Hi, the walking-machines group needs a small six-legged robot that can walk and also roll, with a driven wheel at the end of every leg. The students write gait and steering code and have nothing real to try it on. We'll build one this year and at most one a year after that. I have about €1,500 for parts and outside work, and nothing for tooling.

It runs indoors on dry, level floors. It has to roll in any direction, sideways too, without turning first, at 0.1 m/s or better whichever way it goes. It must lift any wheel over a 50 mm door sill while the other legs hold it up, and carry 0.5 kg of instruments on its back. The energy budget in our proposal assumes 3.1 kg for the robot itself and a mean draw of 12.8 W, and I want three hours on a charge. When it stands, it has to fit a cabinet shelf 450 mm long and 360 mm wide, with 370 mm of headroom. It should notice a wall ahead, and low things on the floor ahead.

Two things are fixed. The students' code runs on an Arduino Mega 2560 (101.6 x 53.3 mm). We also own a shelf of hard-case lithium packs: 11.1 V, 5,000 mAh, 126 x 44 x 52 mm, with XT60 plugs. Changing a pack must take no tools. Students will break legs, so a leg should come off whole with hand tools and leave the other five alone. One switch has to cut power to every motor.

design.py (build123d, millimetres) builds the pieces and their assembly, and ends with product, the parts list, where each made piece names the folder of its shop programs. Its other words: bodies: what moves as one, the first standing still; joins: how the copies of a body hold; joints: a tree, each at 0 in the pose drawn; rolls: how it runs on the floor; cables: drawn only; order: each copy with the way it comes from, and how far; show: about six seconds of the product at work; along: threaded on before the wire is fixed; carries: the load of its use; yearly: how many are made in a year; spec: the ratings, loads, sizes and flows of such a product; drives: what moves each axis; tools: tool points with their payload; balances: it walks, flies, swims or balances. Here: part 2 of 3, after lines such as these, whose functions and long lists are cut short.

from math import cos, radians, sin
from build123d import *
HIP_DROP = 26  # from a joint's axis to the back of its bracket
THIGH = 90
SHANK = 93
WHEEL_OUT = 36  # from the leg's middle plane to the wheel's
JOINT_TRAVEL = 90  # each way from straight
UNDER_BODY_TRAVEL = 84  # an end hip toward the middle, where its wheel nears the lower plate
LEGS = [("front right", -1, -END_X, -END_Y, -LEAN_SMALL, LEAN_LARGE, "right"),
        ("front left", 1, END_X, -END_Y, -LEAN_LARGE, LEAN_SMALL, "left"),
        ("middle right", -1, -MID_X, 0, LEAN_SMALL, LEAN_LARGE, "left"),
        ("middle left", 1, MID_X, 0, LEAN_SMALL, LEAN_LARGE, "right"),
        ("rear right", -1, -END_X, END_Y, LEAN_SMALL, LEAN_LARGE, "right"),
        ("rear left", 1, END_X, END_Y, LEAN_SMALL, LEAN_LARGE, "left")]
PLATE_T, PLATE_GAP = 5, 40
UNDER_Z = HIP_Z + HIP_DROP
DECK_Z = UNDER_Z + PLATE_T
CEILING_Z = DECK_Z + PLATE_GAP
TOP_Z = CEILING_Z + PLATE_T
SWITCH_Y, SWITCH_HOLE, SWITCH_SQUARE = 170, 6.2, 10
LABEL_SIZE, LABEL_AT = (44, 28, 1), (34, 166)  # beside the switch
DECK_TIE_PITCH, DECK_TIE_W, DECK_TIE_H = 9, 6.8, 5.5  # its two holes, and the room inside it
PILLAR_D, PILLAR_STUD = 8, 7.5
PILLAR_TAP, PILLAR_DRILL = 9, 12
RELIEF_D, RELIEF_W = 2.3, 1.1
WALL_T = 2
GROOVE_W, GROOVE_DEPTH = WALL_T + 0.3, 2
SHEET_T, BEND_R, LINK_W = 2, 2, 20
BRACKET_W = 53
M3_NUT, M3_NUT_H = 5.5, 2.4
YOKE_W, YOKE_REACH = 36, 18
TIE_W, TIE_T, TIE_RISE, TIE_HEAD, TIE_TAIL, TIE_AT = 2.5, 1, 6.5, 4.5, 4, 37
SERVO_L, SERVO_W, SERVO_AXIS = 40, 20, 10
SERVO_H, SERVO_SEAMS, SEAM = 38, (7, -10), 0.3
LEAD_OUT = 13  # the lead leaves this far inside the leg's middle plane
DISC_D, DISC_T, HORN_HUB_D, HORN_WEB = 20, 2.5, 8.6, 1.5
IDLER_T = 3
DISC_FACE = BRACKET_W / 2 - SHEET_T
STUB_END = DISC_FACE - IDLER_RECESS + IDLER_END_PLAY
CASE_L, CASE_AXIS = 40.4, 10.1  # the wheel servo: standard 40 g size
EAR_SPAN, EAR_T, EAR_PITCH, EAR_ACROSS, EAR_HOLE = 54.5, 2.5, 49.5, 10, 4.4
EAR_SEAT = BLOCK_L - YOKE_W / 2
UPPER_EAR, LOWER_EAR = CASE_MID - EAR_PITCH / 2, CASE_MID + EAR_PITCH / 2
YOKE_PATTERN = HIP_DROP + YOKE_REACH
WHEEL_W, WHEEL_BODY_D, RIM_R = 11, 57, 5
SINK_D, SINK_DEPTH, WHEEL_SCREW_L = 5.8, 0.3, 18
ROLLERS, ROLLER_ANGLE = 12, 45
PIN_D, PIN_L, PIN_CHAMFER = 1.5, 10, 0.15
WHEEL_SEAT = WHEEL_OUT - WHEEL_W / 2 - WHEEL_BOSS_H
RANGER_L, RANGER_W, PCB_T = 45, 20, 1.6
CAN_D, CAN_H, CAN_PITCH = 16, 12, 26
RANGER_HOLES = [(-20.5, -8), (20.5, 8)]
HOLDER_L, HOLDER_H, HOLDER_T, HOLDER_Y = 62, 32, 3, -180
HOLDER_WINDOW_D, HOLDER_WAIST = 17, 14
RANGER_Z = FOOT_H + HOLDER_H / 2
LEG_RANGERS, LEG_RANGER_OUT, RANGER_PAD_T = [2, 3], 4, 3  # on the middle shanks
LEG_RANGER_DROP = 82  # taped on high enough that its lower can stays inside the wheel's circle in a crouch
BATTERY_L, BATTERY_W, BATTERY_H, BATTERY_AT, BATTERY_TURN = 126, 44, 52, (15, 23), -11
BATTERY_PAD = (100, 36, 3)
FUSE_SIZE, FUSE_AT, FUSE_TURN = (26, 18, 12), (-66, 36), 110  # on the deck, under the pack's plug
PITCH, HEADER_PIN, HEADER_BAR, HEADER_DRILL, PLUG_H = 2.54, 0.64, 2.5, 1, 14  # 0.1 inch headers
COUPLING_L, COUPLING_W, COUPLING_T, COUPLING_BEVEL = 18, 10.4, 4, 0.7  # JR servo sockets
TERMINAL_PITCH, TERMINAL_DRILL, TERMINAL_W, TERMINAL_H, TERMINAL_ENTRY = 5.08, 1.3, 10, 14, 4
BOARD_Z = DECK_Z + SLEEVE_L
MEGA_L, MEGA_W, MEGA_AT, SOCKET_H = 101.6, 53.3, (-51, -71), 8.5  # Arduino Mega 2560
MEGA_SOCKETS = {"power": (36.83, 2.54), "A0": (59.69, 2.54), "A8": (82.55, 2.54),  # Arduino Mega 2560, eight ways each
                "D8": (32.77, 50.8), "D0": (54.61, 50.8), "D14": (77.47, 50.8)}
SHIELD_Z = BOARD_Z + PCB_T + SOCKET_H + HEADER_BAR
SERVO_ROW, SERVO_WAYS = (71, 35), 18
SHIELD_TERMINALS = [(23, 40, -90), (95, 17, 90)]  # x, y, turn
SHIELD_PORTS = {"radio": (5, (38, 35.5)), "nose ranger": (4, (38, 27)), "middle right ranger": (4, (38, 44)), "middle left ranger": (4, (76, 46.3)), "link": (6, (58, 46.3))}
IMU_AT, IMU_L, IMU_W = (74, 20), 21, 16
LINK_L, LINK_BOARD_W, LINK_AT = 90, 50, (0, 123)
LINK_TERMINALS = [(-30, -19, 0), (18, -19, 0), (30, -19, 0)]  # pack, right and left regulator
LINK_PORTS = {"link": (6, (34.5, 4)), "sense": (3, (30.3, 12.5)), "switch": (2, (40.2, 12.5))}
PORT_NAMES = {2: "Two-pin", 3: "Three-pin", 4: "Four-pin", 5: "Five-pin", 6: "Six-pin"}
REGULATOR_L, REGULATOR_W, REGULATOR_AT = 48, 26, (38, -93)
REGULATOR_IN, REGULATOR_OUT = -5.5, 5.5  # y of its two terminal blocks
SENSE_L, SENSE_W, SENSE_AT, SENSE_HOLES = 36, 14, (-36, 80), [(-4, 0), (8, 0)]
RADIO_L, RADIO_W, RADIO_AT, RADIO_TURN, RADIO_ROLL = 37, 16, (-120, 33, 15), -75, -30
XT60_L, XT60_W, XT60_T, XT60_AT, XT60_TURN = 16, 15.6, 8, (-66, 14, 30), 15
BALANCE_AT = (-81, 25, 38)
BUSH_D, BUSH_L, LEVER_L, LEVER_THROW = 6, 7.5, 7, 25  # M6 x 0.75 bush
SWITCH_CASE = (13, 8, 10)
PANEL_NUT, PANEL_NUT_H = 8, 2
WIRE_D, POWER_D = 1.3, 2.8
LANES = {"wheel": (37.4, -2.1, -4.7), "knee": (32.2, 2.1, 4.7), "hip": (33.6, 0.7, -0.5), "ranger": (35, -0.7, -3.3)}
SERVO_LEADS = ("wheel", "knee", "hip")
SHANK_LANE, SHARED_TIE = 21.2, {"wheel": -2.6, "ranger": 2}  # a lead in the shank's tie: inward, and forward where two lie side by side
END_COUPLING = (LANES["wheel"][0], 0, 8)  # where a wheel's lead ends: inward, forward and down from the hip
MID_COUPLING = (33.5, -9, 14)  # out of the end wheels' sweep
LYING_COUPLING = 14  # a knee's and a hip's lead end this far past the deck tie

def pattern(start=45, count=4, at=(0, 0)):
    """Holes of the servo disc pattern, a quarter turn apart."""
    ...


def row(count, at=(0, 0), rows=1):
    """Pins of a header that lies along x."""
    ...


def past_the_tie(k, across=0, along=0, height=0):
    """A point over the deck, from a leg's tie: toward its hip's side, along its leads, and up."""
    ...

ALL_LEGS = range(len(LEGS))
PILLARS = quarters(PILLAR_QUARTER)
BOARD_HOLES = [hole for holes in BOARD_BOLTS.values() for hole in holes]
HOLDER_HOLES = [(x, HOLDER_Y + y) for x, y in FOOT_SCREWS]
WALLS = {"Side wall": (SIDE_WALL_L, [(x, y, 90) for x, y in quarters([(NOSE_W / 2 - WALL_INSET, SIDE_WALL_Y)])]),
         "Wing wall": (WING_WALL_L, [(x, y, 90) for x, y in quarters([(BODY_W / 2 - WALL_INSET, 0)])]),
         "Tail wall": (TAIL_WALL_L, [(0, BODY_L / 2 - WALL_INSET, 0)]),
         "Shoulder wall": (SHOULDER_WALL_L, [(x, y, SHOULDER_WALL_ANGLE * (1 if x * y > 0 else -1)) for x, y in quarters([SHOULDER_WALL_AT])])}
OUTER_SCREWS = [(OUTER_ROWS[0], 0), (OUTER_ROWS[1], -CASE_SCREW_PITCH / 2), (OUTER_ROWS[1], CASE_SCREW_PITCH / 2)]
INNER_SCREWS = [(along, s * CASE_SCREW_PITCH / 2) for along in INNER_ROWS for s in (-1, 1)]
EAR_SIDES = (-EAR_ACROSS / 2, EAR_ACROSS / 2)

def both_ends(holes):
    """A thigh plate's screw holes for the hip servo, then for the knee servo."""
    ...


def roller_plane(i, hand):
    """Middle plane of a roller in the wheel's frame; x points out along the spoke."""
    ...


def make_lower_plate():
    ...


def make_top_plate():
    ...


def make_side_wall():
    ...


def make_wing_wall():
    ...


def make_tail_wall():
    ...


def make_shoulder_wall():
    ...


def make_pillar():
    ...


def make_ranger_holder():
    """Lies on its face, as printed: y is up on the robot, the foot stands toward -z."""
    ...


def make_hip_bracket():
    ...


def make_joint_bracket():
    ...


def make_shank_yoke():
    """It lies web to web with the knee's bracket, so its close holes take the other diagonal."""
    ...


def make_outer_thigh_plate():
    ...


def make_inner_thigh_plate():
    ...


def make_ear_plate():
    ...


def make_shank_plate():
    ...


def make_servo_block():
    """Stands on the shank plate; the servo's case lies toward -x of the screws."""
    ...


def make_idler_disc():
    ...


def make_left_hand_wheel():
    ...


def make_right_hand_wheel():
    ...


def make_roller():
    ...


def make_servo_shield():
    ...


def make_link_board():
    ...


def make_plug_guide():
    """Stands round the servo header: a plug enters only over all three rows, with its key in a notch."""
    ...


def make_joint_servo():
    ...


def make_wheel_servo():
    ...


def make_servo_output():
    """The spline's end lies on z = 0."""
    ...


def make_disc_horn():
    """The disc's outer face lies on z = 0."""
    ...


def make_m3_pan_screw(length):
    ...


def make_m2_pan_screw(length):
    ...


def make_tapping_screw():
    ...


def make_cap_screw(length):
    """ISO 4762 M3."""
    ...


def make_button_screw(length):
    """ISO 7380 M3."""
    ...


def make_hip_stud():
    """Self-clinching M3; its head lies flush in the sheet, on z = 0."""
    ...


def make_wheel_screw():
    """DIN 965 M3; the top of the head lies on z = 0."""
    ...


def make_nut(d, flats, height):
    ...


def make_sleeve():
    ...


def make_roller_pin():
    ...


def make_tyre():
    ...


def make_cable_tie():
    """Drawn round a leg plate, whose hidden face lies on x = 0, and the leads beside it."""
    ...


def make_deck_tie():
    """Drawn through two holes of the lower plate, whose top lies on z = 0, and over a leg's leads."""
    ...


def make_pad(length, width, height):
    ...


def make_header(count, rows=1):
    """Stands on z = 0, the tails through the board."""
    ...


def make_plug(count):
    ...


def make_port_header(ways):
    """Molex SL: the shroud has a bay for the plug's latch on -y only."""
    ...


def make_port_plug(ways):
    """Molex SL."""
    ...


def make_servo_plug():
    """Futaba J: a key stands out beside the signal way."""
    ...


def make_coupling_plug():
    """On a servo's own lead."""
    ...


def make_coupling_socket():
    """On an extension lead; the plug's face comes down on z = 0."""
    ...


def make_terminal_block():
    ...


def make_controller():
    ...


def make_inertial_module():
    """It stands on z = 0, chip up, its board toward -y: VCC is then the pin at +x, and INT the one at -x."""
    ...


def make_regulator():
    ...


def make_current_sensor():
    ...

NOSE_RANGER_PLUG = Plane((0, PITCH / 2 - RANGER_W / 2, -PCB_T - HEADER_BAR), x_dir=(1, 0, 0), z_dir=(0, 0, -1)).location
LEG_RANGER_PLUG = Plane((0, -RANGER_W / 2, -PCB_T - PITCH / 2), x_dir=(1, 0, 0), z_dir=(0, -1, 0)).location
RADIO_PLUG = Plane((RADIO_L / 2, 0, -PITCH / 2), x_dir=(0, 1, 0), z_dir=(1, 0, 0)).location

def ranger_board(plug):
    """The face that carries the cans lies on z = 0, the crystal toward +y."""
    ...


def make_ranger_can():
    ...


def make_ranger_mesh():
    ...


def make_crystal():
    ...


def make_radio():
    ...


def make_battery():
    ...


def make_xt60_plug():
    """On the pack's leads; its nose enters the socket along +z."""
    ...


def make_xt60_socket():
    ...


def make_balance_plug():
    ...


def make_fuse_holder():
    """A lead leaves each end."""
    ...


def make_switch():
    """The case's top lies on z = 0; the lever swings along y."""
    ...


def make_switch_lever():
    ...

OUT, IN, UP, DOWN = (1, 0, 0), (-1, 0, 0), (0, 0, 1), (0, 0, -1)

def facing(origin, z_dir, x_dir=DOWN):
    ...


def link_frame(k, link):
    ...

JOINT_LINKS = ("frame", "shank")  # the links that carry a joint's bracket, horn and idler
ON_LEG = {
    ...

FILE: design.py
    "Joint servo": [("thigh", facing((0, 0, 0), OUT, UP)), ("thigh", facing((0, 0, -THIGH), OUT))],
    "Joint servo output": [(link, facing((DISC_FACE - HORN_WEB, 0, 0), OUT)) for link in JOINT_LINKS],
    "Disc horn": [(link, facing((DISC_FACE, 0, 0), OUT)) for link in JOINT_LINKS] + [("wheel", facing((WHEEL_SEAT, 0, 0), OUT))],
    "Horn screw": [(link, facing((DISC_FACE, 0, 0), OUT)) for link in JOINT_LINKS] + [("wheel", facing((WHEEL_SEAT, 0, 0), OUT))],
    "Idler disc": [(link, facing((-DISC_FACE, 0, 0), IN)) for link in JOINT_LINKS],
    "Idler screw": [("thigh", facing((-STUB_END, 0, z), IN)) for z in (0, -THIGH)],
    "Disc screw": [(link, facing((s * (BRACKET_W / 2 + M3_NUT_H), y, z), (s, 0, 0))) for link in JOINT_LINKS for s in (1, -1) for y, z in pattern()],
    "Disc nut": [(link, facing((s * BRACKET_W / 2, y, z), (s, 0, 0))) for link in JOINT_LINKS for s in (1, -1) for y, z in pattern()],
    "Outer thigh plate": [("thigh", facing((SERVO_H / 2, 0, 0), OUT))],
    "Inner thigh plate": [("thigh", facing((-SERVO_H / 2, 0, 0), IN))],
    "Case screw": [("thigh", facing((s * (SERVO_H / 2 + SHEET_T), y, -z), (s, 0, 0)))
                   for s, holes in ((1, OUTER_SCREWS), (-1, INNER_SCREWS)) for z, y in both_ends(holes)],
    "Shank yoke": [("shank", facing((0, 0, -HIP_DROP), DOWN, OUT))],
    "Web screw": [("shank", Pos(x, y, SHEET_T - HIP_DROP)) for x, y in pattern()],
    "Web nut": [("shank", facing((x, y, -HIP_DROP - SHEET_T), DOWN, OUT)) for x, y in pattern()],
    "Ear plate": [("shank", facing((YOKE_W / 2, 0, 0), OUT))],
    "Shank plate": [("shank", facing((-YOKE_W / 2, 0, 0), IN))],
    "Yoke screw": [("shank", facing((s * (YOKE_W / 2 + SHEET_T), y, -z - YOKE_PATTERN), (s, 0, 0))) for s in (1, -1) for y, z in pattern(0, 3)],
    "Yoke nut": [("shank", facing((s * (YOKE_W / 2 - SHEET_T), y, -z - YOKE_PATTERN), (-s, 0, 0))) for s in (1, -1) for y, z in pattern(0, 3)],
    "Servo block": [("shank", facing((-YOKE_W / 2, 0, -UPPER_EAR), OUT, UP)), ("shank", facing((-YOKE_W / 2, 0, -LOWER_EAR), OUT))],
    "Wheel servo": [("shank", facing((EAR_SEAT, 0, -SHANK), OUT))],
    "Wheel servo output": [("wheel", facing((WHEEL_SEAT - HORN_WEB, 0, 0), OUT))],
    "Ear sleeve": [("shank", facing((EAR_SEAT + EAR_T, y, -UPPER_EAR), OUT)) for y in EAR_SIDES],
    "Upper ear screw": [("shank", facing((-YOKE_W / 2 - SHEET_T, y, -UPPER_EAR), IN)) for y in EAR_SIDES],
    "Lower ear screw": [("shank", facing((EAR_SEAT + EAR_T, y, -LOWER_EAR), OUT)) for y in EAR_SIDES],
    "Ear nut": [("shank", facing((s * (YOKE_W / 2 + SHEET_T), y, -z), (s, 0, 0))) for s, z in ((1, UPPER_EAR), (-1, LOWER_EAR)) for y in EAR_SIDES],
    "Wheel screw": [("wheel", facing((WHEEL_OUT + WHEEL_W / 2 - SINK_DEPTH, y, z), OUT)) for y, z in pattern()],
}
HANDS = {hand: [k for k in ALL_LEGS if LEGS[k][6] == hand] for hand in ("left", "right")}
TIED = {"White tie": [0, 1, 4, 5], "Green tie": [2, 3]}


def on_legs(name):
    return [link_frame(k, link) * place for k in ALL_LEGS for link, place in ON_LEG[name]]


def wheel_place(k):
    return link_frame(k, "wheel") * facing((WHEEL_OUT, 0, 0), OUT)


def roller_place(k, i):
    return wheel_place(k) * roller_plane(i, LEGS[k][6]).location


def tie_places(k):
    head_forward = Rot(0 if LEGS[k][1] < 0 else 180, 0, 0)
    return [link_frame(k, link) * Pos(x, 0, -TIE_AT) * head_forward for link, x in (("thigh", -SERVO_H / 2), ("shank", SHEET_T - YOKE_W / 2))]


def deck_tie_place(k):
    return facing(past_the_tie(k), UP, past_the_tie(k, 1) - past_the_tie(k))


def coupling_place(k, name):
    """z points to the servo: a wheel's coupling hangs beside the hip, the other two lie on edge on the deck."""
    side, hip_y = LEGS[k][1], LEGS[k][3]
    if name == "wheel":
        inward, forward, down = END_COUPLING if hip_y else MID_COUPLING
        return link_frame(k, "frame") * facing((-inward, -side * forward, PLUG_H - down), DOWN, (0, -side, 0))
    return facing(past_the_tie(k, LANES[name][2], LYING_COUPLING + PLUG_H, COUPLING_W / 2), past_the_tie(k) - past_the_tie(k, 0, 1), UP if hip_y < 0 else DOWN)


def ports_of(ways):
    return [name for name, (count, _) in PORTS.items() if count == ways]


COUPLINGS = [coupling_place(k, name) for k in ALL_LEGS for name in SERVO_LEADS]
ROLLER_PLACES = [roller_place(k, i) for k in ALL_LEGS for i in range(ROLLERS)]
WALL_PLACES = {name: [Location((x, y, DECK_Z - GROOVE_DEPTH), turn) * Rot(90, 0, 0) * Pos(0, 0, -WALL_T / 2) for x, y, turn in places]
               for name, (_, places) in WALLS.items()}
HOLDER = Pos(0, HOLDER_Y, TOP_Z) * Rot(90, 0, 0)
NOSE_RANGER = HOLDER * Pos(0, RANGER_Z, -HOLDER_T)
RANGER_PADS = [link_frame(k, "shank") * facing((LEG_RANGER_OUT, -LEGS[k][1] * SERVO_W / 2, -LEG_RANGER_DROP), (0, -LEGS[k][1], 0), (0, 0, -LEGS[k][1]))
               for k in LEG_RANGERS]
RANGERS = [NOSE_RANGER, *(pad * Pos(0, 0, RANGER_PAD_T + PCB_T) for pad in RANGER_PADS)]
MEGA = Pos(*MEGA_AT, BOARD_Z)
SHIELD = Pos(*MEGA_AT, SHIELD_Z)
LINK = Pos(*LINK_AT, BOARD_Z)
SENSE = Pos(*SENSE_AT, BOARD_Z)
REGULATORS = [Location((s * REGULATOR_AT[0], REGULATOR_AT[1], BOARD_Z), 0 if s > 0 else 180) for s in (-1, 1)]
TERMINALS = [board * Location((x, y, PCB_T), turn) for board, places in ((SHIELD, SHIELD_TERMINALS), (LINK, LINK_TERMINALS)) for x, y, turn in places]
PORTS = {f"{on} {name}": (ways, board * Pos(*at, PCB_T))
         for on, board, places in (("shield", SHIELD, SHIELD_PORTS), ("board", LINK, LINK_PORTS)) for name, (ways, at) in places.items()}
PORT_PLUGS = {name: place * Pos(0, 0, HEADER_BAR) for name, (_, place) in PORTS.items()}
SERVO_PLUGS = [SHIELD * Location((x, y, PCB_T + HEADER_BAR), 90) for x, y in row(SERVO_WAYS, SERVO_ROW)]
RADIO = Location((*RADIO_AT[:2], TOP_Z + RADIO_AT[2]), RADIO_TURN) * Rot(RADIO_ROLL, 0, 0)
SIGNAL_PLUGS = {"sense": SENSE * Location((SENSE_L / 2 - PITCH, 0, PCB_T + HEADER_BAR), 90),  # plain, on the bare pins that these 5 V modules are sold with
                "nose ranger": NOSE_RANGER * NOSE_RANGER_PLUG,
                **{f"{LEGS[k][0]} ranger": place * LEG_RANGER_PLUG for k, place in zip(LEG_RANGERS, RANGERS[1:])}, "radio": RADIO * RADIO_PLUG}
BATTERY_BED = Location((*BATTERY_AT, DECK_Z), BATTERY_TURN)
BATTERY = BATTERY_BED * Pos(0, 0, BATTERY_PAD[2])
XT60 = Location((*XT60_AT[:2], DECK_Z + XT60_AT[2]), XT60_TURN) * Rot(90, 0, 0)
BALANCE = Location((*BALANCE_AT[:2], DECK_Z + BALANCE_AT[2]), XT60_TURN) * Rot(90, 0, 0)
FUSE = Location((*FUSE_AT, DECK_Z), FUSE_TURN)
SWITCH = Pos(0, SWITCH_Y, CEILING_Z)
LEVER = SWITCH * Pos(0, 0, BUSH_L - 2) * Rot(LEVER_THROW / 2, 0, 0)

if __name__ == "__main__":
    pan = {length: make_m3_pan_screw(length) for length in (6, 8, 12, 16, 35)}
    cap = {length: make_cap_screw(length) for length in (8, 45)}
    small_pan = {length: make_m2_pan_screw(length) for length in (6, 8)}
    nut, small_nut, sleeve, tie = make_nut(3, M3_NUT, M3_NUT_H), make_nut(2, 4, 1.6), make_sleeve(), make_cable_tie()
    side_wall, wing_wall, shoulder_wall, pillar = make_side_wall(), make_wing_wall(), make_shoulder_wall(), make_pillar()
    bracket, yoke, block, idler = make_joint_bracket(), make_shank_yoke(), make_servo_block(), make_idler_disc()
    outer_plate, inner_plate, ear_plate, shank_plate = make_outer_thigh_plate(), make_inner_thigh_plate(), make_ear_plate(), make_shank_plate()
    joint_servo, wheel_servo, output, horn = make_joint_servo(), make_wheel_servo(), make_servo_output(), make_disc_horn()
    left_wheel, right_wheel, wheel_screw = make_left_hand_wheel(), make_right_hand_wheel(), make_wheel_screw()
    roller, tyre, pin = make_roller(), make_tyre(), make_roller_pin()
    can, mesh, crystal, tapping_screw = make_ranger_can(), make_ranger_mesh(), make_crystal(), make_tapping_screw()
    hip_bracket, hip_stud, disc_screw, deck_tie = make_hip_bracket(), make_hip_stud(), make_button_screw(8), make_deck_tie()
    stacking_header, servo_plug, signal_plug = make_header(8), make_servo_plug(), make_plug(4)
    port_header, port_plug = ({ways: make(ways) for ways in PORT_NAMES} for make in (make_port_header, make_port_plug))
    terminal_block, regulator, coupling_plug, coupling_socket = make_terminal_block(), make_regulator(), make_coupling_plug(), make_coupling_socket()
    leg_ranger, ranger_pad = ranger_board(LEG_RANGER_PLUG), make_pad(SERVO_W, RANGER_W / 2, RANGER_PAD_T)
    assembly = Compound(children=[
        Pos(0, 0, UNDER_Z) * make_lower_plate(),  # Lower plate-1
        Pos(0, 0, CEILING_Z) * make_top_plate(),  # Top plate-1
        *[place * side_wall for place in WALL_PLACES["Side wall"]],  # Side wall
        *[place * wing_wall for place in WALL_PLACES["Wing wall"]],  # Wing wall
        WALL_PLACES["Tail wall"][0] * make_tail_wall(),  # Tail wall-1
        *[place * shoulder_wall for place in WALL_PLACES["Shoulder wall"]],  # Shoulder wall
        *[Pos(x, y, DECK_Z) * pillar for x, y in PILLARS],  # Pillar
        *[facing((x, y, UNDER_Z), DOWN, OUT) * pan[12] for x, y in PILLARS],  # Pillar screw
        *[Pos(x, y, TOP_Z) * nut for x, y in PILLARS],  # Pillar nut
        *[place * bracket for place in on_legs("Joint bracket")],  # Joint bracket
        *[place * hip_bracket for place in on_legs("Hip bracket")],  # Hip bracket
        *[place * hip_stud for place in on_legs("Hip stud")],  # Hip stud
        *[place * nut for place in on_legs("Hip nut")],  # Hip nut
        *[place * joint_servo for place in on_legs("Joint servo")],  # Joint servo
        *[place * output for place in on_legs("Joint servo output")],  # Joint servo output
        *[place * horn for place in on_legs("Disc horn")],  # Disc horn
        *[place * pan[6] for place in on_legs("Horn screw")],  # Horn screw
        *[place * idler for place in on_legs("Idler disc")],  # Idler disc
        *[place * pan[6] for place in on_legs("Idler screw")],  # Idler screw
        *[place * disc_screw for place in on_legs("Disc screw")],  # Disc screw
        *[place * nut for place in on_legs("Disc nut")],  # Disc nut
        *[place * outer_plate for place in on_legs("Outer thigh plate")],  # Outer thigh plate
        *[place * inner_plate for place in on_legs("Inner thigh plate")],  # Inner thigh plate
        *[place * small_pan[6] for place in on_legs("Case screw")],  # Case screw
        *[place * yoke for place in on_legs("Shank yoke")],  # Shank yoke
        *[place * pan[8] for place in on_legs("Web screw")],  # Web screw
        *[place * nut for place in on_legs("Web nut")],  # Web nut
        *[place * ear_plate for place in on_legs("Ear plate")],  # Ear plate
        *[place * shank_plate for place in on_legs("Shank plate")],  # Shank plate
        *[place * cap[8] for place in on_legs("Yoke screw")],  # Yoke screw
        *[place * nut for place in on_legs("Yoke nut")],  # Yoke nut
        *[place * block for place in on_legs("Servo block")],  # Servo block
        *[place * wheel_servo for place in on_legs("Wheel servo")],  # Wheel servo
        *[place * output for place in on_legs("Wheel servo output")],  # Wheel servo output
        *[place * sleeve for place in on_legs("Ear sleeve")],  # Ear sleeve
        *[place * cap[45] for place in on_legs("Upper ear screw")],  # Upper ear screw
        *[place * pan[35] for place in on_legs("Lower ear screw")],  # Lower ear screw
        *[place * nut for place in on_legs("Ear nut")],  # Ear nut
        *[wheel_place(k) * left_wheel for k in HANDS["left"]],  # Left-hand wheel
        *[wheel_place(k) * right_wheel for k in HANDS["right"]],  # Right-hand wheel
        *[place * wheel_screw for place in on_legs("Wheel screw")],  # Wheel screw
        *[place * roller for place in ROLLER_PLACES],  # Roller
        *[place * tyre for place in ROLLER_PLACES],  # Roller tyre
        *[place * Pos(0, 0, -PIN_L / 2) * pin for place in ROLLER_PLACES],  # Roller pin
        *[place * tie for k in TIED["White tie"] for place in tie_places(k)],  # White tie
        *[place * tie for k in TIED["Green tie"] for place in tie_places(k)],  # Green tie
        *[deck_tie_place(k) * deck_tie for k in ALL_LEGS],  # Deck tie
        *[place * coupling_plug for place in COUPLINGS],  # Coupling plug
        *[place * coupling_socket for place in COUPLINGS],  # Coupling socket
        HOLDER * make_ranger_holder(),  # Ranger holder-1
        *[facing((x, y, CEILING_Z), DOWN, OUT) * tapping_screw for x, y in HOLDER_HOLES],  # Holder screw
        NOSE_RANGER * ranger_board(NOSE_RANGER_PLUG),  # Nose ranger-1
        *[place * leg_ranger for place in RANGERS[1:]],  # Leg ranger
        *[place * Pos(s * CAN_PITCH / 2, 0, 0) * can for place in RANGERS for s in (-1, 1)],  # Ranger can
        *[place * Pos(s * CAN_PITCH / 2, 0, CAN_H - 1.5) * mesh for place in RANGERS for s in (-1, 1)],  # Ranger mesh
        *[place * Pos(0, HOLDER_WAIST / 2, 0) * crystal for place in RANGERS],  # Ranger crystal
        *[NOSE_RANGER * Pos(x, y, HOLDER_T) * small_pan[8] for x, y in RANGER_HOLES],  # Ranger screw
        *[NOSE_RANGER * facing((x, y, -PCB_T), DOWN, OUT) * small_nut for x, y in RANGER_HOLES],  # Ranger nut
        *[place * ranger_pad for place in RANGER_PADS],  # Ranger pad
        *[Pos(x, y, DECK_Z) * sleeve for x, y in BOARD_HOLES],  # Board sleeve
        *[Pos(x, y, BOARD_Z + PCB_T) * pan[16] for x, y in BOARD_HOLES],  # Board screw
        *[facing((x, y, UNDER_Z), DOWN, OUT) * nut for x, y in BOARD_HOLES],  # Board nut
        MEGA * make_controller(),  # Controller-1
        SHIELD * make_servo_shield(),  # Servo shield-1
        *[SHIELD * facing((*at, 0), DOWN, OUT) * stacking_header for at in MEGA_SOCKETS.values()],  # Stacking header
        SHIELD * Pos(*SERVO_ROW, PCB_T) * make_header(SERVO_WAYS, 3),  # Servo header-1
        SHIELD * Pos(*SERVO_ROW, PCB_T) * make_plug_guide(),  # Plug guide-1
        SHIELD * Pos(*IMU_AT, PCB_T) * make_inertial_module(),  # Inertial module-1
        LINK * make_link_board(),  # Link board-1
        *[place * terminal_block for place in TERMINALS],  # Terminal block
        *[PORTS[name][1] * port_header[2] for name in ports_of(2)],  # Two-pin header
        *[PORTS[name][1] * port_header[3] for name in ports_of(3)],  # Three-pin header
        *[PORTS[name][1] * port_header[4] for name in ports_of(4)],  # Four-pin header
        *[PORTS[name][1] * port_header[5] for name in ports_of(5)],  # Five-pin header
        *[PORTS[name][1] * port_header[6] for name in ports_of(6)],  # Six-pin header
        *[PORT_PLUGS[name] * port_plug[2] for name in ports_of(2)],  # Two-pin plug
        *[PORT_PLUGS[name] * port_plug[3] for name in ports_of(3)],  # Three-pin plug
        *[PORT_PLUGS[name] * port_plug[4] for name in ports_of(4)],  # Four-pin plug
        *[PORT_PLUGS[name] * port_plug[5] for name in ports_of(5)],  # Five-pin plug
        *[PORT_PLUGS[name] * port_plug[6] for name in ports_of(6)],  # Six-pin plug
        *[place * servo_plug for place in SERVO_PLUGS],  # Servo plug
        *[place * signal_plug for place in SIGNAL_PLUGS.values()],  # Signal plug
        *[place * regulator for place in REGULATORS],  # Regulator
        SENSE * make_current_sensor(),  # Current sensor-1
        RADIO * make_radio(),  # Radio module-1
        BATTERY_BED * make_pad(*BATTERY_PAD),  # Battery pad-1
        BATTERY * make_battery(),  # Battery-1
        XT60 * make_xt60_plug(),  # Battery plug-1
        XT60 * make_xt60_socket(),  # Battery socket-1
        BALANCE * make_balance_plug(),  # Balance plug-1
        FUSE * make_fuse_holder(),  # Fuse holder-1
        SWITCH * make_switch(),  # Main switch-1
        LEVER * make_switch_lever(),  # Switch lever-1
        Pos(0, SWITCH_Y, TOP_Z) * make_nut(BUSH_D, PANEL_NUT, PANEL_NUT_H),  # Switch nut-1
        Pos(*LABEL_AT, TOP_Z) * make_pad(*LABEL_SIZE),  # Switch label-1
    ])


# ======== Names of the copies
def leg_copies(name, k, first=0, count=None):
    each = len(ON_LEG[name])
    return [f"{name}-{k * each + i + 1}" for i in range(first, each if count is None else first + count)]


def leg_copy(name, k, i=0):
    return leg_copies(name, k, i, 1)[0]


def numbered(name, count, first=0):
    return [f"{name}-{first + i + 1}" for i in range(count)]


def wheel_copy(k):
    hand = LEGS[k][6]
    return f"{hand.capitalize()}-hand wheel-{HANDS[hand].index(k) + 1}"


def roller_copies(name, k):
    return numbered(name, ROLLERS, k * ROLLERS)


def tie_copies(k):
    return next(numbered(name, 2, 2 * legs.index(k)) for name, legs in TIED.items() if k in legs)


def plug_copy(name):
    return f"Signal plug-{list(SIGNAL_PLUGS).index(name) + 1}"


def port_copy(name, half):
    ways = PORTS[name][0]
    return f"{PORT_NAMES[ways]} {half}-{ports_of(ways).index(name) + 1}"


def ranger_copies(n):
    return [("Nose ranger-1", "Leg ranger-1", "Leg ranger-2")[n], *numbered("Ranger can", 2, 2 * n), *numbered("Ranger mesh", 2, 2 * n), f"Ranger crystal-{n + 1}"]


def body_name(k, link):
    return link if link == "frame" else f"{LEGS[k][0]} {link}"


def xyz(vector):
    return [round(v, 4) for v in Vector(vector)]


def spot(place, x=0, y=0, z=0):
    return (place * Pos(x, y, z)).position


def heading(place, way=UP):
    return spot(place, *way) - place.position


# ======== Bodies, joints, drives and joins
bodies, joints, drives, joins = {"frame": []}, [], [], []
# Hip and knee have a limit together as well: the controller keeps an end wheel's axle 14 mm or more below its hip's axis, clear of the lower plate.
for k, (leg, side, _, hip_y, thigh_lean, shank_lean, _) in enumerate(LEGS):
    for link in ("thigh", "shank", "wheel"):
        bodies[body_name(k, link)] = [leg_copy(name, k, i) for name, places in ON_LEG.items() for i, (on, _) in enumerate(places) if on == link]
    bodies[f"{leg} thigh"].append(tie_copies(k)[0])
    bodies[f"{leg} shank"].append(tie_copies(k)[1])
    bodies[f"{leg} wheel"] += [wheel_copy(k), *roller_copies("Roller pin", k)]
    for i, (joint, on, moves, lean) in enumerate((("hip", "frame", "thigh", thigh_lean), ("knee", "thigh", "shank", shank_lean - thigh_lean))):
        back, forward = (UNDER_BODY_TRAVEL if joint == "hip" and way * hip_y > 0 else JOINT_TRAVEL for way in (-1, 1))
        joints.append({"name": f"{leg} {joint}", "type": "hinge", "on": body_name(k, on), "moves": body_name(k, moves), "at": xyz(link_frame(k, moves).position),
                       "axis": [-1, 0, 0], "range": [-back - lean, forward - lean]})  # positive swings forward
        drives.append({"joint": f"{leg} {joint}", "by": [leg_copy("Joint servo", k, i), leg_copy("Joint servo output", k, i)],
                       "rated": 0.5, "peak": 1.47, "speed": 375, "brake": False})  # rated: a third of stall; speed: unloaded
        joins.append([leg_copy("Disc horn", k, i), leg_copy("Joint servo output", k, i), "press"])  # every horn is pushed onto its spline and held by the centre screw
    joints.append({"name": f"{leg} wheel", "type": "hinge", "on": f"{leg} shank", "moves": f"{leg} wheel", "at": xyz(wheel_place(k).position), "axis": [1, 0, 0]})
    drives.append({"joint": f"{leg} wheel", "by": [leg_copy("Wheel servo", k), leg_copy("Wheel servo output", k)], "rated": 0.13, "peak": 0.39, "speed": 420, "brake": False})
    joins += [[leg_copy("Disc horn", k, 2), leg_copy("Wheel servo output", k), "press"],
              *([stud, leg_copy("Hip bracket", k), "press"] for stud in leg_copies("Hip stud", k)),
              [f"Deck tie-{k + 1}", "Lower plate-1", "tie"],
              [tie_copies(k)[0], leg_copy("Inner thigh plate", k), "tie"], [tie_copies(k)[1], leg_copy("Shank plate", k), "tie"]]  # ratchet ties
    for i, (disc, ring, axle) in enumerate(zip(*(roller_copies(name, k) for name in ("Roller", "Roller tyre", "Roller pin")))):
        name = f"{leg} roller {i + 1}"
        bodies[name] = [disc, ring]
        joints.append({"name": name, "type": "hinge", "on": f"{leg} wheel", "moves": name, "at": xyz(roller_place(k, i).position), "axis": xyz(heading(roller_place(k, i)))})
        joins.append([axle, wheel_copy(k), "press"])
for n, k in enumerate(LEG_RANGERS, 1):
    bodies[body_name(k, "shank")] += [f"Ranger pad-{n}", *ranger_copies(n), plug_copy(f"{LEGS[k][0]} ranger")]
bodies["switch lever"] = ["Switch lever-1"]
joints.append({"name": "main switch", "type": "hinge", "on": "frame", "moves": "switch lever", "at": xyz(LEVER.position), "axis": [-1, 0, 0],
               "range": [0, LEVER_THROW], "holds_by": ["Main switch-1", "Switch lever-1"]})

WALL_COPIES = [copy for name, (_, places) in WALLS.items() for copy in numbered(name, len(places))]
STACKING = numbered("Stacking header", len(MEGA_SOCKETS))
ON_SHIELD = ["Servo header-1", "Inertial module-1", *numbered("Terminal block", len(SHIELD_TERMINALS)), *(port_copy(f"shield {name}", "header") for name in SHIELD_PORTS)]
ON_LINK = [*numbered("Terminal block", len(LINK_TERMINALS), len(SHIELD_TERMINALS)), *(port_copy(f"board {name}", "header") for name in LINK_PORTS)]
PLUG_SEATS = ["Current sensor-1", "Nose ranger-1", "Leg ranger-1", "Leg ranger-2", "Radio module-1"]
COUPLING_COPIES = list(zip(numbered("Coupling plug", len(COUPLINGS)), numbered("Coupling socket", len(COUPLINGS))))
joins += [*([copy, "Lower plate-1", "glue"] for copy in WALL_COPIES),
          ["Plug guide-1", "Servo shield-1", "glue"],
          *([copy, "Servo shield-1", "solder"] for copy in STACKING + ON_SHIELD),
          *([copy, "Link board-1", "solder"] for copy in ON_LINK),
          # Pins and plugs are gripped by their sprung contacts and pull off by hand
          *([copy, "Controller-1", "press"] for copy in STACKING),
          *([copy, "Servo header-1", "press"] for copy in numbered("Servo plug", SERVO_WAYS)),
          *([plug_copy(name), seat, "press"] for name, seat in zip(SIGNAL_PLUGS, PLUG_SEATS)),
          *([port_copy(name, "plug"), port_copy(name, "header"), "press"] for name in PORTS),
          *([plug, socket, "press"] for plug, socket in COUPLING_COPIES),
          ["Battery socket-1", "Battery plug-1", "press"],
          # Each half of the hook-and-loop pad is stuck on; the halves, drawn as one, peel apart to change the pack
          ["Battery pad-1", "Lower plate-1", "glue"], ["Battery-1", "Battery pad-1", "glue"],
          ["Fuse holder-1", "Lower plate-1", "glue"], ["Switch label-1", "Top plate-1", "glue"],
          *([f"Ranger pad-{n}", leg_copy("Wheel servo", k), "glue"] for n, k in enumerate(LEG_RANGERS, 1)),
          *([f"Leg ranger-{n}", f"Ranger pad-{n}", "glue"] for n, _ in enumerate(LEG_RANGERS, 1))]

# ======== Order of assembly
# Every machine thread in legs, wheels and pillars goes in with a threadlocker that is safe on plastics.
def put(copies, way=None, travel=20):
    copies = [copies] if isinstance(copies, str) else copies
    return {"put": copies, "from": xyz(way), "travel": travel} if way is not None else {"put": copies}


def group(name, steps, way, travel):
    return [{"group": name, "steps": steps}, put(f"@{name}", way, travel)]


def wheel_steps(k):
    """Each pin is pressed down to its shoulder, clear of the next roller; a punch from behind drives it out again."""
    steps = [put(wheel_copy(k))]
    for i in range(ROLLERS):
        disc, ring, axle = (roller_copies(name, k)[i] for name in ("Roller", "Roller tyre", "Roller pin"))
        place = roller_place(k, i)
        steps += group(f"{LEGS[k][0]} roller {i + 1}", [put(disc), put(ring, heading(place), 5)], heading(place, OUT), 18)
        steps.append(put(axle, heading(place), 16))
    return steps


def thigh_steps(k, out):
    servo, shaft = leg_copies("Joint servo", k), leg_copies("Joint servo output", k)
    outer = 2 * len(OUTER_SCREWS)
    return [put(leg_copy("Inner thigh plate", k)), put([servo[0], shaft[0]], out), put([servo[1], shaft[1]], out),
            put(leg_copies("Case screw", k, outer), -out), put(leg_copy("Outer thigh plate", k), out), put(leg_copies("Case screw", k, 0, outer), out),
            put(leg_copies("Disc horn", k, 0, 2), out), put(leg_copies("Idler disc", k), -out)]


def shank_steps(k, out):
    up = heading(link_frame(k, "shank"))
    drive = [put([leg_copy("Wheel servo", k), leg_copy("Wheel servo output", k)]), put(leg_copies("Servo block", k), -out, 30),
             put(leg_copy("Disc horn", k, 2), out), put(leg_copy("Horn screw", k, 2), out)]
    return [put(leg_copy("Joint bracket", k)), put(leg_copy("Shank yoke", k), -up), put(leg_copies("Web screw", k), up, 12), put(leg_copies("Web nut", k), -up, 8),
            put(leg_copy("Ear plate", k), out), put(leg_copies("Yoke screw", k, 0, 3), out), put(leg_copies("Yoke nut", k, 0, 3), -out, 6),
            put(leg_copy("Shank plate", k), -out), put(leg_copies("Yoke screw", k, 3), -out), put(leg_copies("Yoke nut", k, 3), out, 6),
            *group(f"{LEGS[k][0]} wheel drive", drive, -up, 60), put(leg_copies("Lower ear screw", k), out, 40), put(leg_copies("Ear nut", k, 2), -out, 8),
            put(leg_copy("Ear sleeve", k, 0), heading(link_frame(k, "shank"), (0, -1, 0)), 10), put(leg_copy("Ear sleeve", k, 1), heading(link_frame(k, "shank"), (0, 1, 0)), 10),
            put(leg_copies("Upper ear screw", k), -out, 50), put(leg_copies("Ear nut", k, 0, 2), out, 8)]


def disc_steps(k, first, out):
    """A joint's eight screws, each with its nut run up under the head first."""
    pairs = zip(leg_copies("Disc screw", k, first, 8), leg_copies("Disc nut", k, first, 8), [out] * 4 + [-out] * 4)
    return [step for screw, nut, way in pairs for step in group(f"{screw} with nut", [put(screw), put(nut, -way, 10)], way, 20)]


def leg_steps(k):
    """A leg is finished on the bench, where a straight driver reaches both sides, and goes on or off whole: four nuts from above, and three couplings."""
    leg, out = LEGS[k][0], Vector(LEGS[k][1], 0, 0)
    steps = [put(leg_copy("Hip bracket", k)), put(leg_copies("Hip stud", k), DOWN),
             *group(f"{leg} thigh", thigh_steps(k, out), DOWN, 40), *disc_steps(k, 0, out),
             *group(f"{leg} shank", shank_steps(k, out), DOWN, 40), *disc_steps(k, 8, out),
             put(leg_copies("Horn screw", k, 0, 2), out), put(leg_copies("Idler screw", k), -out),
             *group(f"{leg} wheel", wheel_steps(k), out, 20), put(leg_copies("Wheel screw", k), out)]
    if k in LEG_RANGERS:
        n, plug = LEG_RANGERS.index(k) + 1, f"{leg} ranger"
        ahead = heading(RANGER_PADS[n - 1])
        steps += [put(f"Ranger pad-{n}", ahead), put(ranger_copies(n), ahead), put(plug_copy(plug), heading(SIGNAL_PLUGS[plug]), 10)]
    return steps + [{"put": tie_copies(k), "in_place": "tied"}]


def board_steps():
    shield = [put("Servo shield-1"), put(STACKING, DOWN), put(ON_SHIELD, UP), put("Plug guide-1", UP)]
    link = [put("Link board-1"), put(ON_LINK, UP)]
    count = len(BOARD_HOLES)
    return [put(numbered("Board sleeve", count), UP), put(["Controller-1", "Regulator-1", "Regulator-2", "Current sensor-1"], UP, 30), *group("link board", link, UP, 30),
            put(numbered("Board screw", count), UP, 30), put(numbered("Board nut", count), DOWN), *group("shield", shield, UP, 20),
            put(numbered("Servo plug", SERVO_WAYS)[::2], UP), put(numbered("Servo plug", SERVO_WAYS)[1::2], UP),
            put([plug_copy("sense"), *(port_copy(name, "plug") for name in PORTS)], UP)]


def coupling_steps():
    steps = []
    for (plug, socket), place in zip(COUPLING_COPIES, COUPLINGS):
        steps += group(f"{plug} in its socket", [put(socket), put(plug, heading(place), 12)], UP if place.position.Z > DECK_Z else DOWN, 20)
    return steps + [{"put": numbered("Deck tie", len(LEGS)), "in_place": "tied"}]


def top_steps():
    ranger = [put("Ranger holder-1"), put(ranger_copies(0), (0, 1, 0)), put(numbered("Ranger screw", 2), (0, -1, 0)), put(numbered("Ranger nut", 2), (0, 1, 0))]
    return [put("Top plate-1"), *group("nose ranger", ranger, UP, 20), put(numbered("Holder screw", 2), DOWN), put(plug_copy("nose ranger"), (0, 1, 0), 10),
            put(["Main switch-1", "Switch lever-1"], DOWN), put("Switch nut-1", UP), put("Switch label-1", UP)]


order = [put("Lower plate-1"), put(numbered("Pillar", len(PILLARS)), UP), put(numbered("Pillar screw", len(PILLARS)), DOWN), *board_steps(),
         *(step for k in ALL_LEGS for step in (*group(f"{LEGS[k][0]} leg", leg_steps(k), DOWN, 20), put(leg_copies("Hip nut", k), UP))),
         *coupling_steps(), put(WALL_COPIES, UP, 50), put(["Battery pad-1", "Fuse holder-1"], UP), *group("top", top_steps(), UP, 60), put(numbered("Pillar nut", len(PILLARS)), UP),
         put("Battery-1", UP, 60), *group("battery connector", [put("Battery plug-1"), put("Battery socket-1", heading(XT60), 10)], UP, 30), put("Balance plug-1", UP, 30),
         *group("radio", [put("Radio module-1"), put(plug_copy("radio"), heading(SIGNAL_PLUGS["radio"]), 10)], UP, 20)]


# ======== Cables
def deck(x, y, height):
    return "frame", Vector(x, y, DECK_Z + height)


def on_link(k, link, inward, forward, down):
    return body_name(k, link), spot(link_frame(k, link), -inward, -LEGS[k][1] * forward, -down)


def port(place, depth, pitch=PITCH, body="frame"):
    """Where wires leave a plug or terminal: the point, the way out and the step from wire to wire."""
    return body, spot(place, 0, 0, depth), heading(place), heading(place, OUT) * pitch


def terminal(place, pole=0):
    return port(place * Pos(pole * TERMINAL_PITCH / 2, -TERMINAL_W / 2, TERMINAL_ENTRY) * Rot(90, 0, 0), -3, TERMINAL_PITCH)


def lead(start, way, end, colours, d=WIRE_D):
    """Wires side by side, from one port along a way to another."""
    run = 3 + 2 * d
    way = [(start[0], start[1]), (start[0], start[1] + start[2] * run), *way, (end[0], end[1] + end[2] * run), (end[0], end[1])]
    points = [point for _, point in way]
    tangents = [start[2], start[2], *(((b - a).normalized() + (c - b).normalized()).normalized() for a, b, c in zip(points[1:], points[2:], points[3:-1])), -end[2], -end[2]]
    steps = [start[3], start[3]]
    for tangent in tangents[2:-2]:
        step = Vector(OUT).cross(tangent)
        step = (step if step.length > 0.6 else steps[-1] - tangent * steps[-1].dot(tangent)).normalized() * d
        steps.append(step if step.dot(steps[-1]) >= 0 else -step)
    steps += [end[3], end[3]]
    return [{"d": d, "finish": f"{colour} plastic",
             "through": [[body, xyz(point + step * (i - (len(colours) - 1) / 2)), xyz(tangent)] for (body, point), step, tangent in zip(way, steps, tangents)]}
            for i, colour in enumerate(colours)]


def in_the_shank_tie(k, name):
    """The tie takes the knee's flexing off the lead's end, and keeps its loop out of the end wheels' sweep."""
    return on_link(k, "shank", SHANK_LANE, SHARED_TIE[name] if k in LEG_RANGERS else 0, TIE_AT)


def up_the_thigh(k, name):
    """Through the thigh's tie: the wheel's and the knee's lead side by side, the ranger's over them."""
    layer, forward = {"wheel": (0, -2.1), "knee": (0, 2.1), "ranger": (1, 0)}[name]
    face, lane = SERVO_H / 2 + SHEET_T + 1 + 1.4 * layer, LANES[name][0]
    way = [on_link(k, "thigh", face + 3, forward, TIE_AT + 18), on_link(k, "thigh", face, forward, TIE_AT)]
    return way if name == "wheel" else [*way, on_link(k, "thigh", lane - 1, 0, 12), on_link(k, "frame", lane, 0, 0)]


def to_the_tie(k, name):
    """Up through the lower plate, and over into the deck tie, which takes the leg's pull off the plugs."""
    inward, across, _ = LANES[name]
    below, above = (on_link(k, "frame", inward, 0, -HIP_DROP - rise) for rise in (-1, PLATE_T + 2))
    arch = (above[1] + past_the_tie(k, across, -9, 13)) / 2
    return [below, above, ("frame", arch), *(("frame", past_the_tie(k, across, along, DECK_TIE_H / 2)) for along in (-2, 2))]


def beside_the_couplings(k, name):
    return [("frame", past_the_tie(k, LANES[name][2], along, COUPLING_W / 2)) for along in (LYING_COUPLING, LYING_COUPLING + COUPLING_L)]


def round_the_pack(side, height):
    return [deck(side * 60, 92, height - 10), deck(side * 70, 62, height - 5), deck(side * 94, 40, height), deck(side * 98, 5, height), deck(side * 86, -20, height)]


def to_the_shield(k, name, x, y):
    """From a leg's couplings to a point above the shield."""
    side, hip_y, layer, across = LEGS[k][1], LEGS[k][3], list(LANES).index(name), LANES[name][2]
    if hip_y < 0:
        return [("frame", past_the_tie(k, across - 2, 50, 12)), deck(x / 2, -92, 26), deck(x, -64, 32), deck(x, y - 15, 43), deck(x, y - 7, 51 + layer)]
    if hip_y > 0:
        height = 9 + 4 * layer
        way = [("frame", past_the_tie(k, across - 7, 47 if layer else 39, height - 2)), deck(side * 54, 136, height), deck(side * 50.5, 122, height), *round_the_pack(side, height + 19)]
    else:
        way = [("frame", past_the_tie(k, across - 1, 49, 13)), ("frame", past_the_tie(k, across - 3, 44, 28)), deck(side * 80, -44 + 2 * layer, 34)]
    return way + [deck(side * 62, -24 + 2 * layer, 36), deck(x + side * 22, -20 + layer, 45 + 2 * layer), deck(x + side * 6, y + 5, 51 + 2 * layer)]


def servo_leads(k):
    """Each servo's own 300 mm lead ends in a coupling within 230 mm; an extension lead, crimped to length, goes on to the shield."""
    def outlet(link, down, way):
        body, point = on_link(k, link, LEAD_OUT, 0, down)
        return body, point, heading(link_frame(k, link), way), heading(link_frame(k, link), (0, LEGS[k][1] * way[2], 0)) * WIRE_D

    def knee_side(inward, forward, down):
        return on_link(k, "shank", inward, forward, down)

    wheel = [knee_side(20, 0, SHANK + 23), knee_side(27, 0, SHANK + 16), knee_side(26.5, 0, 53), in_the_shank_tie(k, "wheel"),
             knee_side(30, 0, 25), knee_side(33, 0, 0), *up_the_thigh(k, "wheel")]
    # A joint servo's lead leaves inside the bracket. Its loop is 25 mm longer than the full swing takes, so it is never pulled across
    # the arm's tumbled edge; the loop hangs free, and is drawn as moving with the bracket
    knee = [knee_side(16, 10, 21), knee_side(25, 18, 21), knee_side(34, 14, 12), knee_side(36, 5, -2), on_link(k, "thigh", 32, 3, THIGH - 19), *up_the_thigh(k, "knee")]
    lane = LANES["hip"][0]
    hip = [on_link(k, "frame", 17, 10, -20), on_link(k, "frame", 25, 17, -11), on_link(k, "frame", 32, 18, 4), on_link(k, "frame", lane, 11, 11)]
    if LEGS[k][0] == "front left":  # its spare length hangs in a loop before the hip
        hip = [on_link(k, "frame", 11, 12, -19), on_link(k, "thigh", 2, 21, -2), on_link(k, "thigh", 2, 24, 16), on_link(k, "thigh", 16, 20, 27), on_link(k, "thigh", 31, 11, 22)]
    hip.append(on_link(k, "frame", lane, 3, 2))
    starts = (outlet("shank", SHANK + CASE_AXIS, DOWN), outlet("thigh", THIGH + SERVO_AXIS, DOWN), outlet("thigh", -SERVO_AXIS, UP))
    wires = []
    for name, start, own, plug in zip(SERVO_LEADS, starts, (wheel, knee, hip), SERVO_PLUGS[3 * PLUG_ORDER.index(k):]):
        coupling, onward = coupling_place(k, name), to_the_shield(k, name, plug.position.X, plug.position.Y)
        if name == "wheel":
            onward = to_the_tie(k, name) + beside_the_couplings(k, name) + onward
        else:
            own = own + to_the_tie(k, name)
        wires += lead(start, own, port(coupling, PLUG_H), SERVO_WIRES)  # without its spare length
        wires += lead(port(coupling * Rot(180, 0, 0), COUPLING_L / 2), onward, port(plug, PLUG_H), EXTENSION_WIRES)
    return wires


def signal_lead(start, way, end, colours, body="frame"):
    """The wires take a plug's first ways."""
    def plug(name, body="frame"):
        ways, place = (PORTS[name][0], PORT_PLUGS[name]) if name in PORTS else (4, SIGNAL_PLUGS[name])
        return port(place * Pos((len(colours) - ways) * PITCH / 2, 0, 0), PLUG_H, body=body)

    return lead(plug(start, body), way, plug(end), colours)


def ranger_lead(k):
    """From a middle shank's ranger to its port on the shield."""
    name = f"{LEGS[k][0]} ranger"
    end = PORTS[f"shield {name}"][1].position
    way = [on_link(k, "shank", 34, 10, 66), on_link(k, "shank", 29, 2, 49), in_the_shank_tie(k, "ranger"),
           on_link(k, "shank", 31.5, 2, 25), on_link(k, "shank", 34.5, 0, 0), *up_the_thigh(k, "ranger"),
           *to_the_tie(k, "ranger"), *beside_the_couplings(k, "ranger"), *to_the_shield(k, "ranger", end.X, end.Y)]
    return signal_lead(name, way, f"shield {name}", ("#5a2d1c", "#d2301e", "orange", "yellow"), body_name(k, "shank"))


def power_lead(start, way, end, colours):
    return lead(start, [deck(*point) for point in POWER_WAYS[way]], end, colours, POWER_D)


def regulator_leads(n, side):
    inlet, outlet = (terminal(REGULATORS[n] * Location(((REGULATOR_L - TERMINAL_W) / 2, y, PCB_T), 90)) for y in (REGULATOR_IN, REGULATOR_OUT))
    return power_lead(terminal(TERMINALS[3 + n]), f"{side} feed", inlet, POWER_WIRES) + power_lead(outlet, f"{side} rail", terminal(TERMINALS[n]), POWER_WIRES)


POWER_WAYS = {  # x, y and height over the lower plate; no bend is under three diameters
    "pack": [(-64, 46, 29)],
    "plug to fuse": [(-44, -16, 10)],
    "fuse to sensor": [(-71, 71, 9.5)],
    "sensor to board": [(-71, 85, 26), (-52, 84, 34), (-40, 83, 21), (-35, 86, 14)],
    "plug to board": [(-31, -13, 37), (-58, 21, 42), (-59, 27, 40), (-52, 44, 33), (-47, 54, 32), (-41, 66, 25), (-37, 74, 20)],
    "right feed": [(-30, 66, 26), (-44, 60, 24), (-54, 48, 20), (-68, 20, 19), (-82, -26, 17), (-88.5, -64, 14), (-84, -82, 12)],
    "left feed": [(86, 30, 19), (87, -19, 22), (88.5, -68, 15), (83, -90, 12)],
    "right rail": [(-79, -93, 19), (-75, -78, 28), (-65, -62, 28)],
    "left rail": [(76, -81, 17), (73, -66, 23), (66, -56, 24)],
}
PLUG_ORDER = [4, 2, 0, 1, 3, 5]  # the legs along the servo header, three plugs each: wheel, knee, hip
SERVO_WIRES, EXTENSION_WIRES, POWER_WIRES = ("#8a4420", "#e03a1e", "#f59a1e"), ("black", "#e03a1e", "white"), ("#d2301e", "black")
PACK_END = BATTERY * facing((-BATTERY_L / 2, 12, 24), IN, UP)
SENSE_TERMINAL = SENSE * Location(((TERMINAL_W - SENSE_L) / 2, 0, PCB_T), -90)
SOCKET_POLES = [port(XT60 * Pos(s * 3.6, 0, 0), XT60_L) for s in (-1, 1)]
FUSE_ENDS = [port(FUSE * facing((s * FUSE_SIZE[0] / 2, 0, FUSE_SIZE[2] / 2), (s, 0, 0)), 0) for s in (-1, 1)]
SWITCH_TAGS = SWITCH * facing((0, -2.35, -SWITCH_CASE[2]), DOWN, (0, 1, 0))

# Rails
#   11.1 V, 20 A  pack > XT60 > 20 A fuse > current sensor > link board (transistor switch, still to be designed) > both regulators; 14 AWG
#                 all 18 servos stalled draw 18 A from a flat pack; the pack has no protection of its own
#                 at 10.2 V the logger sounds its buzzer and the controller sits the robot down; about 2 s under 9.6 V is to open the transistor switch,
#                 which stays open until the main switch has been turned off and on
#   10.3 V, 1 A   resettable fuse and diode on the link board > logger, and the link lead to the controller
#                 the diode keeps both under 12 V on a full pack, and keeps power from their USB sockets off the regulators
#   6 V, 15 A     twice, kept apart: each regulator > a terminal block of the shield > the nine servos of its side, 13 A stalled; 14 AWG
#                 each servo has a 2 A resettable fuse of its own on the shield, ahead of its 3 A plugs and 22 AWG wires
#   5 V, 0.15 A   the controller's own regulator > shield > rangers, radio and inertial module; the logger's own > current sensor
# Loads and inputs; each servo has its driver inside, and a 22 AWG lead and extension to the servo header
#   hips and knees, 1.8 A stalled   D2 to D13           wheels, 0.8 A stalled   A0 to A5
#   nose ranger   A8, A9, its own port                  middle rangers   A10 to A13, a port each
#   radio   D18 divided to 3.3 V, D19, ribbon           inertial module   D20, D21, soldered to the shield
#   logger   D16, D17, link lead                        current sensor   logger A0, sense lead
#   main switch   gate of the transistor switch, switch lead: it is to cut every rail, and to be the robot's only stop
cables = [
    *(wire for k in ALL_LEGS for wire in servo_leads(k)),
    *power_lead(port(PACK_END, 0, 5), "pack", port(XT60 * Rot(180, 0, 0), XT60_L / 2, 7.2), POWER_WIRES),
    *lead(port(PACK_END * Pos(12, 0, 0), 0, WIRE_D), [deck(-68, 52, 37), deck(-82, 44, 37)], port(BALANCE * Rot(180, 0, 0), 0), ("#d2301e", "blue", "yellow", "black")),
    *power_lead(SOCKET_POLES[0], "plug to fuse", FUSE_ENDS[0], POWER_WIRES[:1]),
    *power_lead(FUSE_ENDS[1], "fuse to sensor", terminal(SENSE_TERMINAL, 1), POWER_WIRES[:1]),
    *power_lead(terminal(SENSE_TERMINAL, -1), "sensor to board", terminal(TERMINALS[2], -1), POWER_WIRES[:1]),
    *power_lead(SOCKET_POLES[1], "plug to board", terminal(TERMINALS[2], 1), POWER_WIRES[1:]),
    *regulator_leads(0, "right"),
    *regulator_leads(1, "left"),
    *signal_lead("radio", [deck(-106, -38, 58), deck(-88, -62, 58), deck(-66, -70, 57), deck(-42, -62, 55), deck(-20, -44, 53)], "shield radio", ("orange", "yellow", "green", "blue")),
    *signal_lead("nose ranger", [deck(0, -138, 52), deck(-6, -118, 34), deck(-12, -84, 32), deck(-13, -62, 32), deck(-13, -55, 39), deck(-13, -51, 49)], "shield nose ranger", ("purple", "blue", "white", "grey")),
    *(wire for k in LEG_RANGERS for wire in ranger_lead(k)),
    *signal_lead("board link", [deck(40, 118, 35), deck(64, 94, 35), deck(74, 64, 35), deck(98, 42, 35), deck(102, 5, 35), deck(88, -16, 35), deck(62, -18, 44), deck(36, -18, 56), deck(12, -23, 56)], "shield link", ("#d2301e", "white", "blue", "purple")),
    *signal_lead("sense", [deck(-14, 92, 35), deck(5, 116, 35), deck(22, 131, 36)], "board sense", ("#d2301e", "white", "black")),
    *lead(port(SWITCH_TAGS, 4, 4.7), [deck(8, 165, 14), deck(24, 156, 23), deck(35, 144, 35)], port(PORT_PLUGS["board switch"], PLUG_H), POWER_WIRES),
]


# ======== The product
def made(folder, material, finish, **more):
    return {"folder": folder, "material": material, "finish": finish, **more}


def bought(name, material, finish, grams, **more):
    return {"bought": name, "material": material, "finish": finish, "grams": grams, **more}


def thread(d, pitch, start, end, male=False):
    return {"male": male, "d": d, "pitch": pitch, "from": list(start), "to": list(end)}


def swing(legs, hip, knee):
    return {f"{LEGS[k][0]} {joint}": angle for k in legs for joint, angle in (("hip", hip), ("knee", knee))}


JOINT_SERVO = "robot servo RDS3115, digital, metal gears, 180 deg, 1.47 N m at 6 V"
WHEEL_SERVO = "hobby servo standard 40 g, turns on and on, 0.39 N m at 6 V"
RANGER = "ultrasonic ranger module HC-SR04, 5 V"
TOGGLE = "short-lever miniature toggle switch, M6 bush, on-off, 3 A"
SHEET, SATIN, BLACK = "aluminium 5052-H32", "aluminium", "#16181a plastic"
OUTPUT_THREAD = [thread(3, 0.5, (0, 0, 0), (0, 0, -6))]
HORN_THREADS, IDLER_THREADS = ([thread(3, 0.5, (x, y, 0), (x, y, -t)) for x, y in pattern()] for t in (DISC_T, IDLER_T))
CASE_THREADS = [thread(3, 0.5, (0, 0, -STUB_END), (0, 0, 8 - STUB_END)),
                *(thread(2, 0.4, (-x, y, s * SERVO_H / 2), (-x, y, s * (SERVO_H / 2 - 6))) for s, holes in ((1, OUTER_SCREWS), (-1, INNER_SCREWS)) for x, y in holes)]
# It lifts its legs in pairs, which leaves two wheels of each hand on the floor. A tripod would stand on one hand alone and coast along its rollers.
MIDDLE, DIAGONAL_A, DIAGONAL_B = (2, 3), (0, 5), (1, 4)

product = {
    "name": "Six-legged wheel-leg robot",
    "yearly": 1,
    "pieces": {
        "Lower plate": made("lower_plate", "ABS", BLACK),
        "Top plate": made("top_plate", "ABS", BLACK),
        "Side wall": made("side_wall", "ABS", BLACK),
        "Wing wall": made("wing_wall", "ABS", BLACK),
        "Tail wall": made("tail_wall", "ABS", BLACK),
        "Shoulder wall": made("shoulder_wall", "ABS", BLACK),
        "Pillar": made("pillar", "aluminium 6061-T6", "#38342f anodised aluminium",
                       threads=[thread(3, 0.5, (0, 0, 0), (0, 0, PILLAR_TAP)), thread(3, 0.5, (0, 0, PLATE_GAP + RELIEF_W), (0, 0, PLATE_GAP + PILLAR_STUD), True)]),
        "Hip bracket": made("hip_bracket", SHEET, SATIN),
        "Joint bracket": made("joint_bracket", SHEET, SATIN),
        "Outer thigh plate": made("outer_thigh_plate", SHEET, SATIN),
        "Inner thigh plate": made("inner_thigh_plate", SHEET, SATIN),
        "Shank yoke": made("shank_yoke", SHEET, SATIN),
        "Ear plate": made("ear_plate", SHEET, SATIN),
        "Shank plate": made("shank_plate", SHEET, SATIN),
        "Servo block": made("servo_block", "ABS", BLACK),
        "Idler disc": made("idler_disc", "aluminium 6061-T6", SATIN, threads=IDLER_THREADS),
        "Left-hand wheel": made("left_hand_wheel", "PA12", "#e6e2d3 plastic"),
        "Right-hand wheel": made("right_hand_wheel", "PA12", "#e6e2d3 plastic"),
        "Roller": made("roller", "aluminium 6061-T6", SATIN),
        "Ranger holder": made("ranger_holder", "PETG", "white plastic"),
        "Servo shield": made("servo_shield", "FR4", "blue plastic"),
        "Link board": made("link_board", "FR4", "black plastic"),
        "Plug guide": made("plug_guide", "PA12", BLACK),
        "Joint servo": bought(JOINT_SERVO, "pa6, glass-filled", "#222426 plastic", 58.5, threads=CASE_THREADS),
        "Joint servo output": bought(JOINT_SERVO, "brass", "brass", 1.5, threads=OUTPUT_THREAD),
        "Wheel servo": bought(WHEEL_SERVO, "pa6, glass-filled", "#222426 plastic", 38.8),
        "Wheel servo output": bought(WHEEL_SERVO, "brass", "brass", 1.2, threads=OUTPUT_THREAD),
        "Disc horn": bought("servo disc horn 25T, 20 mm, four M3 on 14 mm", "aluminium", SATIN, 2, threads=HORN_THREADS),
        "Roller tyre": {"bought": "ORING 10.5x2", "finish": "black rubber"},
        "Roller pin": bought("knurled-end pin for plastics 1.5 x 10, knurl 1.6 x 3, stainless", "stainless steel 304", "stainless steel", 0.14),
        "Pillar screw": {"bought": "ISO7045 M3x12"},
        "Hip stud": {"bought": "STUD M3x15"},
        "Board screw": {"bought": "ISO7045 M3x16"},
        "Horn screw": {"bought": "ISO7045 M3x6"},
        "Idler screw": {"bought": "ISO7045 M3x6"},
        "Web screw": {"bought": "ISO7045 M3x8"},
        "Upper ear screw": bought("socket cap screw DIN 912 M3x45, 18 mm of thread", "steel", "blackened steel", 2.6, threads=[thread(3, 0.5, (0, 0, -27), (0, 0, -45), True)]),
        "Lower ear screw": {"bought": "ISO7045 M3x35"},
        "Case screw": {"bought": "ISO7045 M2x6"},
        "Ranger screw": {"bought": "ISO7045 M2x8"},
        "Disc screw": {"bought": "ISO7380 M3x8", "finish": "blackened steel"},
        "Yoke screw": {"bought": "ISO4762 M3x8", "finish": "blackened steel"},
        "Holder screw": {"bought": "TAPPING 2.9x13"},
        "Wheel screw": bought("countersunk cross-recess screw DIN 965 M3x18", "steel", "zinc steel", 0.9, threads=[thread(3, 0.5, (0, 0, -1.5), (0, 0, -WHEEL_SCREW_L), True)]),
        **{name: {"bought": "ISO4032 M3"} for name in ("Pillar nut", "Hip nut", "Disc nut", "Web nut", "Yoke nut", "Ear nut", "Board nut")},
        "Ranger nut": {"bought": "ISO4032 M2"},
        **{name: bought("round spacer M3 x 6, bore 3.2, outside 6, nylon", "pa6", "natural white nylon", 0.14) for name in ("Ear sleeve", "Board sleeve")},
        "White tie": bought("nylon cable tie, 2.5 wide, drawn round a flat plate", "pa6", "white plastic", 0.25),
        "Green tie": bought("nylon cable tie, 2.5 wide, drawn round a flat plate", "pa6", "#1f9a55 plastic", 0.25),
        "Deck tie": bought("nylon cable tie, 2.5 wide, drawn through two holes", "pa6", "white plastic", 0.15),
        "Nose ranger": bought(RANGER, "FR4", "#1d4f91 plastic", 4),
        "Leg ranger": bought(RANGER, "FR4", "#1d4f91 plastic", 4),
        "Ranger can": bought(RANGER, "aluminium", SATIN, 1.9),
        "Ranger mesh": bought(RANGER, "steel", "blackened steel", 0.1),
        "Ranger crystal": bought(RANGER, "steel", "nickel plated", 0.5),
        "Ranger pad": bought("double-sided foam tape, 3 mm", "foam", "black foam", 0.1),
